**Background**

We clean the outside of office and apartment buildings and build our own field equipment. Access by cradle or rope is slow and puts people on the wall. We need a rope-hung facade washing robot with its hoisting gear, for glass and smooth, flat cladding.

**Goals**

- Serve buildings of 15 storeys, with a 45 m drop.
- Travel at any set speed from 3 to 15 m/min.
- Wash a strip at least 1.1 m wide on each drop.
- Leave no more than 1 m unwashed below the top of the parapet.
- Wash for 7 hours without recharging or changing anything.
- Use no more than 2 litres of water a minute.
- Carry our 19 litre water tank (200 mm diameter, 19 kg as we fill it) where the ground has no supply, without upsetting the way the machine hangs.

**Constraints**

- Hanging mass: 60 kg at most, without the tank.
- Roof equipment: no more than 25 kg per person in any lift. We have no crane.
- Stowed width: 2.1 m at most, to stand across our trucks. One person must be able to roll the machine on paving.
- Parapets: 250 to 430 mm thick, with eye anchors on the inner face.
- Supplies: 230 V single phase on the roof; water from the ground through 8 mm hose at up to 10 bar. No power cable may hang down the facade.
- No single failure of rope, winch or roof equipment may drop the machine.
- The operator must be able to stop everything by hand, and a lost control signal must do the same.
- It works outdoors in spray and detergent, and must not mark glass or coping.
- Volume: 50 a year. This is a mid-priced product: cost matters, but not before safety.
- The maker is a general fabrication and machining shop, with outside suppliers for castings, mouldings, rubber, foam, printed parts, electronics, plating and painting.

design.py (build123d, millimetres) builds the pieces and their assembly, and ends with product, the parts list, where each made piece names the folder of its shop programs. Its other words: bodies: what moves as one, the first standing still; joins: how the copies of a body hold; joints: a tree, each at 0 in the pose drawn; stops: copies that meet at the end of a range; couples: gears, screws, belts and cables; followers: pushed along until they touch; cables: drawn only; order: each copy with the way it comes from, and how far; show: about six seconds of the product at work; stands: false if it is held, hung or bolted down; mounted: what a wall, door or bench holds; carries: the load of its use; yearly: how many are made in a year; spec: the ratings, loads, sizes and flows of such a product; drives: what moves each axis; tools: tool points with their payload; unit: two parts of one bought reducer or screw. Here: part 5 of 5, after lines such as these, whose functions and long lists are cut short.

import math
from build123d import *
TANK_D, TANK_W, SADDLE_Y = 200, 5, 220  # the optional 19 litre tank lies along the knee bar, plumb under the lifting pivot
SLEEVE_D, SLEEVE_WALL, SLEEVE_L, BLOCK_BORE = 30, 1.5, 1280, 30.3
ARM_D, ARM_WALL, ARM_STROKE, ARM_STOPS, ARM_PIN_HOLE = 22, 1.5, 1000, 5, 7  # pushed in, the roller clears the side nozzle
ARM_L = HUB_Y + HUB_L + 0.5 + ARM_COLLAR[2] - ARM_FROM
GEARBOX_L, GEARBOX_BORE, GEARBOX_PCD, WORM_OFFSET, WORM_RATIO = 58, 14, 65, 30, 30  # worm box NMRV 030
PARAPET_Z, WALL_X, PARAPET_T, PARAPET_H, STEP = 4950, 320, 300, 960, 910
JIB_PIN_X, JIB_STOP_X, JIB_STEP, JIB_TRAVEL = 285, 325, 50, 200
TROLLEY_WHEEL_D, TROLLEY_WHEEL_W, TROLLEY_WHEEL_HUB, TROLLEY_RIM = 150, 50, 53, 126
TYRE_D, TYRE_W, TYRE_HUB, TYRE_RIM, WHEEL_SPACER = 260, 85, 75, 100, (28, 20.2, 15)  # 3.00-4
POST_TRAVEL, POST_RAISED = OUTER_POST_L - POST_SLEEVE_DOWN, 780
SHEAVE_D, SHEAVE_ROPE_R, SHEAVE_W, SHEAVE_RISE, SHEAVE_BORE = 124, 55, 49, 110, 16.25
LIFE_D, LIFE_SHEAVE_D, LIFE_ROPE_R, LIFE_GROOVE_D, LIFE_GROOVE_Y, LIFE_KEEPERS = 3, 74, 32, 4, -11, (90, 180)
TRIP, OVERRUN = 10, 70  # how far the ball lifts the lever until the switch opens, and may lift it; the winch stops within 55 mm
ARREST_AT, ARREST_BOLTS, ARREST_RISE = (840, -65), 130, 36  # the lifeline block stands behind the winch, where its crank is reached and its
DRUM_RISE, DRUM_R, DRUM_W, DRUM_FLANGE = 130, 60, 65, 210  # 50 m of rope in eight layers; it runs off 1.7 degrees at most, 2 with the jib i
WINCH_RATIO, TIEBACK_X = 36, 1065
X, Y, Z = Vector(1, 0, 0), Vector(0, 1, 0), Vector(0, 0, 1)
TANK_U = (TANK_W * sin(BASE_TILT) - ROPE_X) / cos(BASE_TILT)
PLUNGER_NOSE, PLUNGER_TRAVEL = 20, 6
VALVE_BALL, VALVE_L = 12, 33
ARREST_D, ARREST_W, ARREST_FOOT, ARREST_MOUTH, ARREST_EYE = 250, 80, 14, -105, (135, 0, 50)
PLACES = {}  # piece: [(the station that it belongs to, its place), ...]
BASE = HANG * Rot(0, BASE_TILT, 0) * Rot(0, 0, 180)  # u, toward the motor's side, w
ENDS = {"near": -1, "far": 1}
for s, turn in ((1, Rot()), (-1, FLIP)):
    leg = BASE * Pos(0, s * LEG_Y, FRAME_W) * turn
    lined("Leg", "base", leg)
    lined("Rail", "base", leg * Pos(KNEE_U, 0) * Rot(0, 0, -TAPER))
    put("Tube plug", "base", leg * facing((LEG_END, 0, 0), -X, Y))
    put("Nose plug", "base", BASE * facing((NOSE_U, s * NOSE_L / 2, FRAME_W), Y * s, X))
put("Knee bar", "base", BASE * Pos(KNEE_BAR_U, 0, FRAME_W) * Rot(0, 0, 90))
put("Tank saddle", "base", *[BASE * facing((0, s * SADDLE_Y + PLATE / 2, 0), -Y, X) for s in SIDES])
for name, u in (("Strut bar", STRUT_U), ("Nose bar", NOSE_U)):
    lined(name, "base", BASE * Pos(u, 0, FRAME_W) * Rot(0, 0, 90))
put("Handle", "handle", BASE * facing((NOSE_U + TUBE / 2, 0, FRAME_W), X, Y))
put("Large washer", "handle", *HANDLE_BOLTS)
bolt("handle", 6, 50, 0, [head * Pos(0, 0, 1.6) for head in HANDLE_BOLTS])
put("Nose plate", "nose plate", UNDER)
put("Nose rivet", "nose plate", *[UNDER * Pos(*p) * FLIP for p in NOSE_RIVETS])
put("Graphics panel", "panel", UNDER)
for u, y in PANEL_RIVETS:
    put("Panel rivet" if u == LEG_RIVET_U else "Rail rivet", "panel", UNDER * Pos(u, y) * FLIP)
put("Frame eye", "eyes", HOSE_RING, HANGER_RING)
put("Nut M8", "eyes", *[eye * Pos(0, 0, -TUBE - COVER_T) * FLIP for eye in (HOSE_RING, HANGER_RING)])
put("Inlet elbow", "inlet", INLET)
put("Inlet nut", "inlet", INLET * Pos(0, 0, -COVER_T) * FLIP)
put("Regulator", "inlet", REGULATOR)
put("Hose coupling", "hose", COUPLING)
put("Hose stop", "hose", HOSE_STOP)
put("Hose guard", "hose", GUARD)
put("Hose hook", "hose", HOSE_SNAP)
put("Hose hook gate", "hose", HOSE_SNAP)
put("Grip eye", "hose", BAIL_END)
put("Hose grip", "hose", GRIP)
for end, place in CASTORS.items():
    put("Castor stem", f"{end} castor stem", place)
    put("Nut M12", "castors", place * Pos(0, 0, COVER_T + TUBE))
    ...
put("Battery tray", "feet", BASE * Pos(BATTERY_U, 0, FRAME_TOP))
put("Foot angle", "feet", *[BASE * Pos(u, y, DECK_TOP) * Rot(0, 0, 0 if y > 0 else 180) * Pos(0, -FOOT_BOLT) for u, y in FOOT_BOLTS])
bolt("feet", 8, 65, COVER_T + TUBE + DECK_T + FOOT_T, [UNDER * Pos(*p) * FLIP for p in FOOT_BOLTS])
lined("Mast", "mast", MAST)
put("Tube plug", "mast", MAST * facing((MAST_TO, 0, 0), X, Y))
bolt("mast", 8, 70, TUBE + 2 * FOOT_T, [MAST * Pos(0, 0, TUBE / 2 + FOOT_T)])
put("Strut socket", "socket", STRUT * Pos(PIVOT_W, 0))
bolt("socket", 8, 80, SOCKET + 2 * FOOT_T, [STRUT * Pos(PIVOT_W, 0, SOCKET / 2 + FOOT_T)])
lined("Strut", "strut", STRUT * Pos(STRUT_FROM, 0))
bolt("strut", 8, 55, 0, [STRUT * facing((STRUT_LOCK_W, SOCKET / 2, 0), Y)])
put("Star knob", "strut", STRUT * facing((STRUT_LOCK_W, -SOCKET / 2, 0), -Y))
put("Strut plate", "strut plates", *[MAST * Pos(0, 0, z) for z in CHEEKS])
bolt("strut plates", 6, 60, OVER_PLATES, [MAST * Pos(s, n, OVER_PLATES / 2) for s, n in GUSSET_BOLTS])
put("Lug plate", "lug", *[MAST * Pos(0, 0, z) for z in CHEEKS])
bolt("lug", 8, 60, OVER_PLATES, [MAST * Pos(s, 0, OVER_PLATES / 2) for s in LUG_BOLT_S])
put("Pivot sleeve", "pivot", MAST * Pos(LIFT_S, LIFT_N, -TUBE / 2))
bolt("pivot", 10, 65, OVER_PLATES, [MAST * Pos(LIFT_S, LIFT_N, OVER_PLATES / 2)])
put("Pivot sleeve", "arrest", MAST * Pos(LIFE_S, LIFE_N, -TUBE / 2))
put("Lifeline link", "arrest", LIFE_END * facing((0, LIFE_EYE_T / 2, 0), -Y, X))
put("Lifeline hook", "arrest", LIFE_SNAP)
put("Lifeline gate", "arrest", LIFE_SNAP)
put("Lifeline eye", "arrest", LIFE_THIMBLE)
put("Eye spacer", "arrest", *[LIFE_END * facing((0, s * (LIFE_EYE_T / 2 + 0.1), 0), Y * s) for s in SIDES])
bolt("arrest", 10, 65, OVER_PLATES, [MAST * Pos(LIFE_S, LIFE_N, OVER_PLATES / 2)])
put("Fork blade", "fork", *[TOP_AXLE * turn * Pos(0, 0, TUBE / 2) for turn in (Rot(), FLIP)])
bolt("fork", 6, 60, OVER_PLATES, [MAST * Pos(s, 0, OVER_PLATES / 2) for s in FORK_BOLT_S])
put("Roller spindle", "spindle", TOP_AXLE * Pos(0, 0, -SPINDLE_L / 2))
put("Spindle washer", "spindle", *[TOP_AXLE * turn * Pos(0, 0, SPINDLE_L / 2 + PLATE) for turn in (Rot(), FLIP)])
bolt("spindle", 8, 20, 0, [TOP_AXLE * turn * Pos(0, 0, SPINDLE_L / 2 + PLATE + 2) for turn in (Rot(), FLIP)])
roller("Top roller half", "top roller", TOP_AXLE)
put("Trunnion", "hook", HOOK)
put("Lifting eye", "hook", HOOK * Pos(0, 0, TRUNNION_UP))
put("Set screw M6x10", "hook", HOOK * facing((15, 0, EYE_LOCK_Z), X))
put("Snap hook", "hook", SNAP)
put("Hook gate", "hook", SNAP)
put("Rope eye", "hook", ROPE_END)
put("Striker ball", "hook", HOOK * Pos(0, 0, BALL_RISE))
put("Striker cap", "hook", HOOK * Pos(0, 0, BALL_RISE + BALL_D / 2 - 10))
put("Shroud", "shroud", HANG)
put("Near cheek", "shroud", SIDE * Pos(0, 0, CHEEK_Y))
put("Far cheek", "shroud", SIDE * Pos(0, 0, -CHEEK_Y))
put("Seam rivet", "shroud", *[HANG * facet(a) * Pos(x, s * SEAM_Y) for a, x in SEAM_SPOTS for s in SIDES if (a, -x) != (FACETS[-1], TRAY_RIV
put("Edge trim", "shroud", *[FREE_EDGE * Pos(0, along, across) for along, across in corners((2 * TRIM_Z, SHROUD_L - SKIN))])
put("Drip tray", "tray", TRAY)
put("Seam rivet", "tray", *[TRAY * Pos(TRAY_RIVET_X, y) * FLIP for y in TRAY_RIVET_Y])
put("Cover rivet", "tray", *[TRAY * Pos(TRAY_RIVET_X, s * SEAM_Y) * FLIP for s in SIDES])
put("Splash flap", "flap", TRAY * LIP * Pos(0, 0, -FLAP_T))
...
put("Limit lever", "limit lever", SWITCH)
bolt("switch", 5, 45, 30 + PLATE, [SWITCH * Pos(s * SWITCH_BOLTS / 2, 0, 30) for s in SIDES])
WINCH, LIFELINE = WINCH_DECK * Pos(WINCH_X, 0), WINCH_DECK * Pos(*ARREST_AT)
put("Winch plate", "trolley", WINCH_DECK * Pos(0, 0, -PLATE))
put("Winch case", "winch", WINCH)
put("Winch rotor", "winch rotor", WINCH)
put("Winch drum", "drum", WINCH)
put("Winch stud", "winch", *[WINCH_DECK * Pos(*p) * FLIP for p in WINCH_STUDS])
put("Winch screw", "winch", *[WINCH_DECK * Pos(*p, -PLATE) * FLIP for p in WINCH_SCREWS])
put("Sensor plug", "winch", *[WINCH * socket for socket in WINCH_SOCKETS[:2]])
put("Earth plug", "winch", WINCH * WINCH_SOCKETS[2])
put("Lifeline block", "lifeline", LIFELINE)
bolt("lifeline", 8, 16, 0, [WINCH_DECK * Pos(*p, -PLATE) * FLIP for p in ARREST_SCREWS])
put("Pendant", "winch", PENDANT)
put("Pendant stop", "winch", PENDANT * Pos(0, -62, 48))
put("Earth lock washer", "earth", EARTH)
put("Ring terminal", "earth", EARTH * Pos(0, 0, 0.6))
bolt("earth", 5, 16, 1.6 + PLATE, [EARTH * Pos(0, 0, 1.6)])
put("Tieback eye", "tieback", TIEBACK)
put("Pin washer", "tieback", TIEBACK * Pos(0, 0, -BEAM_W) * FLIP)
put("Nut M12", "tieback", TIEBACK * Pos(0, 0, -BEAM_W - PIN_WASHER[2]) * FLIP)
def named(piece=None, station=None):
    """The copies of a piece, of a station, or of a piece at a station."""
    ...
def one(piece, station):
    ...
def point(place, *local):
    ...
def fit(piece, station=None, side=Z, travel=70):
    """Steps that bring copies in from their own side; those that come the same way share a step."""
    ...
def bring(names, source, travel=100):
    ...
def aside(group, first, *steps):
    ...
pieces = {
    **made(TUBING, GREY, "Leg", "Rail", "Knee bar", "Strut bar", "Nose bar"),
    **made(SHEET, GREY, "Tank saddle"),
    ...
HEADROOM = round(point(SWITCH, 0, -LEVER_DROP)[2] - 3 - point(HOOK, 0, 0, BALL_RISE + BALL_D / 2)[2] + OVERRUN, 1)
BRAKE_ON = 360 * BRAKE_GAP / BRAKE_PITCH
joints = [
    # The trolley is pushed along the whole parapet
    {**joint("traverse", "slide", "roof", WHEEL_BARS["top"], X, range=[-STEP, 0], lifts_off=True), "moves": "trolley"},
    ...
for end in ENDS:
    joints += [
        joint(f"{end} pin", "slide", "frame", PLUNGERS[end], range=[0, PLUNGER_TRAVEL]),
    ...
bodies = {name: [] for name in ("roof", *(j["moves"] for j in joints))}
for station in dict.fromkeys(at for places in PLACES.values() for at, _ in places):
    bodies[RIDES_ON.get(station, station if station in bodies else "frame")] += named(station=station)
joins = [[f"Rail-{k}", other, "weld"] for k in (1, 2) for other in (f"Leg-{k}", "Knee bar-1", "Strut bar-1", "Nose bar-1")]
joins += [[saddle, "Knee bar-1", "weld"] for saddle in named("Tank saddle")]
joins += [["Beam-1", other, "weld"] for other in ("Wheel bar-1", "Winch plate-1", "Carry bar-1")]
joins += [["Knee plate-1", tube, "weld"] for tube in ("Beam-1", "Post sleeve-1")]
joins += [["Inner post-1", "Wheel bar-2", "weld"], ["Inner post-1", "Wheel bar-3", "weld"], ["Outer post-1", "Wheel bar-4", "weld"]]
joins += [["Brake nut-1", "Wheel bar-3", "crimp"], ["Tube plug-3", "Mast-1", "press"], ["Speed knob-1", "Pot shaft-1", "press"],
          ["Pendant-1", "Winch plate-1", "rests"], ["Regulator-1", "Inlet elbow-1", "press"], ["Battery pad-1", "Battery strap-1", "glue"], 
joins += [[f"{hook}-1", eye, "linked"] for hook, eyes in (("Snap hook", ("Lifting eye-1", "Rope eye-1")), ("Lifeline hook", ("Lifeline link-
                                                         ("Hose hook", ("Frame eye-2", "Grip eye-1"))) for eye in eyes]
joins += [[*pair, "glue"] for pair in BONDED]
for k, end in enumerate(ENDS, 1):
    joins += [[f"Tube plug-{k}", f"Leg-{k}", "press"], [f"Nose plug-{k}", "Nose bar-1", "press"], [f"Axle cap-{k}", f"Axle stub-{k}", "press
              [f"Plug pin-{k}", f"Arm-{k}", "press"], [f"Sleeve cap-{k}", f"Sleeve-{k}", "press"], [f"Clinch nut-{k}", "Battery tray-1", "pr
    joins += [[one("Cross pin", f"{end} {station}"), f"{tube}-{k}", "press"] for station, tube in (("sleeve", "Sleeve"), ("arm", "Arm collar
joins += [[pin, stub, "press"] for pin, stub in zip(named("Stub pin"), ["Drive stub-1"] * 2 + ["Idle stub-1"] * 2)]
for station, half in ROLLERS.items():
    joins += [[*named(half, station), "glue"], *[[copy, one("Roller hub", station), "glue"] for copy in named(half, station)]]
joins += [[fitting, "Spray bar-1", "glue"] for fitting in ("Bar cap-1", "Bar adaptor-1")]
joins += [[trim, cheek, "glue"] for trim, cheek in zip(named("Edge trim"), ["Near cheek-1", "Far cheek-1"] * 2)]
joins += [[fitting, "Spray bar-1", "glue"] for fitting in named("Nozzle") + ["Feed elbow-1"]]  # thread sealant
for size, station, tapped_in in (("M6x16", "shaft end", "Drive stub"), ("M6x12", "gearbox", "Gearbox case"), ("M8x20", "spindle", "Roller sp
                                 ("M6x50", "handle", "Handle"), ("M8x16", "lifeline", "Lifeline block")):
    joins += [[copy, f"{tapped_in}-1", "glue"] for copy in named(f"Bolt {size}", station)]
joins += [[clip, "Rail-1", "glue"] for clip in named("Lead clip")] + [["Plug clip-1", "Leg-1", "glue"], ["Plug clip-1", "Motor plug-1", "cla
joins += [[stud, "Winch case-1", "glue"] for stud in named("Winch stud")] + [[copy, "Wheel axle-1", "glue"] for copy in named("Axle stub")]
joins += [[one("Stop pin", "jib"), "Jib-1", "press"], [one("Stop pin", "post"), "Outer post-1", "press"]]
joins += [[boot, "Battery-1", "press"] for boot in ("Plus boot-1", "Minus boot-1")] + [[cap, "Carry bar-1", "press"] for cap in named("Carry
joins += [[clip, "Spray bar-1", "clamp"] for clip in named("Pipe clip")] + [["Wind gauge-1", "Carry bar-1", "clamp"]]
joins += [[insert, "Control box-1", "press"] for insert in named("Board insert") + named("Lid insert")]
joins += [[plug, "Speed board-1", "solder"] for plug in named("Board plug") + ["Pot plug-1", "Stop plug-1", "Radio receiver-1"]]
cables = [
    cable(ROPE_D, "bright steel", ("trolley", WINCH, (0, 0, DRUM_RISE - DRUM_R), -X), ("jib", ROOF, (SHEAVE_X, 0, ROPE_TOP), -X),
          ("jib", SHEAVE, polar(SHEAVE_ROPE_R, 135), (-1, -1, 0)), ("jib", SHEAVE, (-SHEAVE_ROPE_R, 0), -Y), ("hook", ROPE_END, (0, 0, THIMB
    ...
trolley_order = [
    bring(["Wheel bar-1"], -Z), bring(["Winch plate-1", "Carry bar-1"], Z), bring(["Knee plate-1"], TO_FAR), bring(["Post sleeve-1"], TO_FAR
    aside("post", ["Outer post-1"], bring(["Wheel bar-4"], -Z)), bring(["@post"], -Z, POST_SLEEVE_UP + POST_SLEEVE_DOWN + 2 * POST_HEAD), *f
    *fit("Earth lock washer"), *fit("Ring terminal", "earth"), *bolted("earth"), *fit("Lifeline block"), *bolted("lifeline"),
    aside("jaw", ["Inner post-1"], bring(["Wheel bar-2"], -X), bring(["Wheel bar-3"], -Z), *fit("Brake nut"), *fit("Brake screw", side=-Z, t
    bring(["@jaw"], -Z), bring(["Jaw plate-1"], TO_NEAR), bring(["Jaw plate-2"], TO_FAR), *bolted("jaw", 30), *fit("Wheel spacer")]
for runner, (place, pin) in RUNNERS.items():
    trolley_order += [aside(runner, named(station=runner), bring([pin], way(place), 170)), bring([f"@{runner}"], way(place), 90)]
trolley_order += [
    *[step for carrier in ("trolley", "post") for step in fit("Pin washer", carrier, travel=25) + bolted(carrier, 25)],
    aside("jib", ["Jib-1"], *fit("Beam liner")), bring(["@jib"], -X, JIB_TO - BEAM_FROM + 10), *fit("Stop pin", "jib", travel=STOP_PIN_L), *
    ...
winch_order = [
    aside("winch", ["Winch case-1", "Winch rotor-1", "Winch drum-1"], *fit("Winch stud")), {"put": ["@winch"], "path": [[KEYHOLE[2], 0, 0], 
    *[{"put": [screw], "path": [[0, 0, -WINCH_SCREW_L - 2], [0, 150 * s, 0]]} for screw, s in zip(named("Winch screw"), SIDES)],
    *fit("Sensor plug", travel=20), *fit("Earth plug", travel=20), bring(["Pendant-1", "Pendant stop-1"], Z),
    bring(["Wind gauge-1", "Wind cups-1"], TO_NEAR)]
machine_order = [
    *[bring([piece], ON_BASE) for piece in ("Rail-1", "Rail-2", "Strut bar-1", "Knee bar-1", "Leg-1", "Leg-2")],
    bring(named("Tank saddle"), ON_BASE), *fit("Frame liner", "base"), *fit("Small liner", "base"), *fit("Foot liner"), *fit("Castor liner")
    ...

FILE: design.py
for k, (end, s) in enumerate(ENDS.items(), 1):
    machine_order += [
        bring([f"Sleeve-{k}"], Y * s, SLEEVE_L), *fit("Cross pin", f"{end} sleeve"),
        aside(f"{end} arm", [f"Arm-{k}"], bring([f"Slide plug-{k}"], Y * -s), *fit("Plug pin", f"{end} arm"), bring([f"Guide bush-{k}"], Y * s, ARM_L + 10)),
        bring([f"@{end} arm"], Y * s, 200), bring([f"Plunger body-{k}", f"Plunger knob-{k}"], Z),
        *fit("Arm collar", f"{end} arm", travel=200), *fit("Cross pin", f"{end} arm"),
        aside(f"{end} roller", named("Roller hub", f"{end} roller"), *fit("Side roller half", f"{end} roller", travel=80)), bring([f"@{end} roller"], Y * s, 200),
        *fit("Arm cap", f"{end} arm end"), *fit("Cross pin", f"{end} arm end")]
machine_order += [*fit("Sleeve screw"), *fit("Sleeve cap"), *fit("Hose guard"), *fit("Hose stop"), *fit("Hose coupling"), *fit("Hose grip"), *fit("Regulator")]

ROPE_PER_DEGREE = math.pi * DRUM_R / 180

def hoisted(height):
    """Drum and sheaves with the machine so far above the ground."""
    return {"drum": -math.degrees(height / DRUM_R), "sheave": -math.degrees(height / SHEAVE_ROPE_R), "lifeline sheave": -math.degrees(height / LIFE_ROPE_R)}


def pushed(distance):
    """The trolley and its wheels so far along the parapet."""
    radii = {"top": -TROLLEY_WHEEL_D / 2, "rear": TROLLEY_WHEEL_D / 2, "inner": -TROLLEY_WHEEL_D / 2, "outer": TYRE_D / 2}
    return {"traverse": -distance, **{f"{end} {face} runner": math.degrees(distance / r) for face, r in radii.items() for end in ENDS}}


product = {
    "name": "Rope-hung facade washing robot with its roof winch",
    "yearly": 50,
    "pieces": pieces,
    "bodies": bodies,
    "joins": joins,
    "joints": joints,
    "stops": [{"joint": f"{end} arm", "at": at, "between": [one("Slide plug", f"{end} arm"), one(piece, f"{end} sleeve")]}
              for end in ENDS for at, piece in ((0, "Guide bush"), (-ARM_STROKE, "Cross pin"))] + [{"joint": "brake", "at": BRAKE_ON, "between": ["Brake pad-1", "Parapet-1"]}]
             + [{"joint": "jib", "at": at, "between": [one("Stop pin", "jib"), "Beam-1"]} for at in (0, JIB_TRAVEL)]
             + [{"joint": "post", "at": at, "between": [copy, "Post sleeve-1"]} for at, copy in ((0, one("Stop pin", "post")), (POST_TRAVEL, "Wheel bar-4"))],
    "followers": [{"joint": "limit lever", "between": ["Limit lever-1", "Striker cap-1"], "toward": -1}],
    "couples": [
        {"follows": "rotor", "drive": "brush", "ratio": WORM_RATIO, "between": ["Motor rotor-1", "Worm wheel-1"], "unit": True},
        {"follows": "lift", "drive": "drum", "ratio": ROPE_PER_DEGREE, "drum": "Winch drum-1"},
        {"follows": "winch rotor", "drive": "drum", "ratio": WINCH_RATIO, "between": ["Winch rotor-1", "Winch drum-1"], "unit": True},
    ],
    "drives": [
        {"joint": "brush", "by": ["Motor stator-1", "Motor rotor-1"], "rated": 9, "peak": 14, "speed": 360, "brake": False},  # 0.48 N m x 30 x 0.65
        {"joint": "drum", "by": ["Winch case-1", "Winch rotor-1"], "rated": 73, "peak": 91, "speed": 238, "brake": True},  # 125 kg and 15 m/min on the drum's radius
    ],
    "tools": [{"on": "Tank saddle-1", "at": point(BASE, TANK_U, 0, TANK_W), "payload_kg": 19}],  # the optional water tank; full or empty, it leaves the hang as it is
    "carries": [{"on": named("Tank saddle"), "newtons": 190}],
    "cables": cables,
    "order": [{"put": ["Parapet-1"]}, aside("trolley", ["Beam-1"], *trolley_order), bring(["@trolley"], Z, 500), *winch_order,
              aside("machine", ["Nose bar-1"], *machine_order), bring(["@machine"], -X, 300), bring(["Striker ball-1", "Striker cap-1"], Z)],
    "show": [
        {"move": {**hoisted(1300), "brush": 360, "pitch": -2}, "seconds": 1, "steady": True},
        {"move": {**hoisted(HEADROOM - OVERRUN + TRIP), "brush": 720, "pitch": 0}, "seconds": 1, "steady": True},
        {"move": {**hoisted(150), "brush": 1440}, "seconds": 2, "steady": True},
        {"move": {**pushed(STEP), "brush": 1800}, "seconds": 1},
        {"move": {**hoisted(700), "brush": 2160}, "seconds": 1, "steady": True},
        {"move": {**hoisted(0), "brush": 2520}, "seconds": 1, "steady": True},
        {"move": {f"{end} pin": PLUNGER_TRAVEL for end in ENDS}, "seconds": 0.2},
        {"move": {f"{end} arm": -ARM_STROKE for end in ENDS}, "seconds": 1},
    ],
    "stands": False,
    "mounted": bodies["roof"],
    "spec": {
        "grams": 45400 + 19000 + 30000,
        "volts": 12, "watts": 48, "run_hours": 7,  # the mean draw of 4 A; the motor takes 10 A at its rated torque
        "loads": [{"on": "Brush core-1", "newtons": 45, "way": [-1, 0, 0]}, {"on": "Frame eye-2", "newtons": 40, "way": [0, 0, -1]},  # the most from the wall; 45 m of full hose
                  {"on": "Head sleeve-1", "newtons": 2830, "way": [1, 0, -1]},  # the lifeline catches the machine with 2 kN: both runs of its wire on the sheave, one on the block
                  {"on": "Lifeline block-1", "newtons": 2000, "way": [-1, 0, 0], "at": point(LIFELINE, ARREST_MOUTH, 0, ARREST_RISE)},
                  {"on": "Head sleeve-1", "newtons": 2000, "way": [0, 0, -1]},  # the sum of these two, which the parapet takes
                  {"joint": "brush", "newton_metres": 14}, {"in": "Spray bar-1", "bar": 10}],  # the pump for 15 storeys, if the regulator sticks open
        "flows": [{"of": "water", "bar": 3, "in": point(FEED, 12, 0, 18), "out": point(PLACES["Nozzle"][0][1], 0, 0, 11), "bore": 1},
                  {"of": "water", "bar": 3, "in": point(FEED, 12, 0, 18), "out": point(VALVE, 40, 0, VALVE_L + 15), "bore": 1, "open": {"side valve": 0}, "shut": {"side valve": 90}}],
    },
}
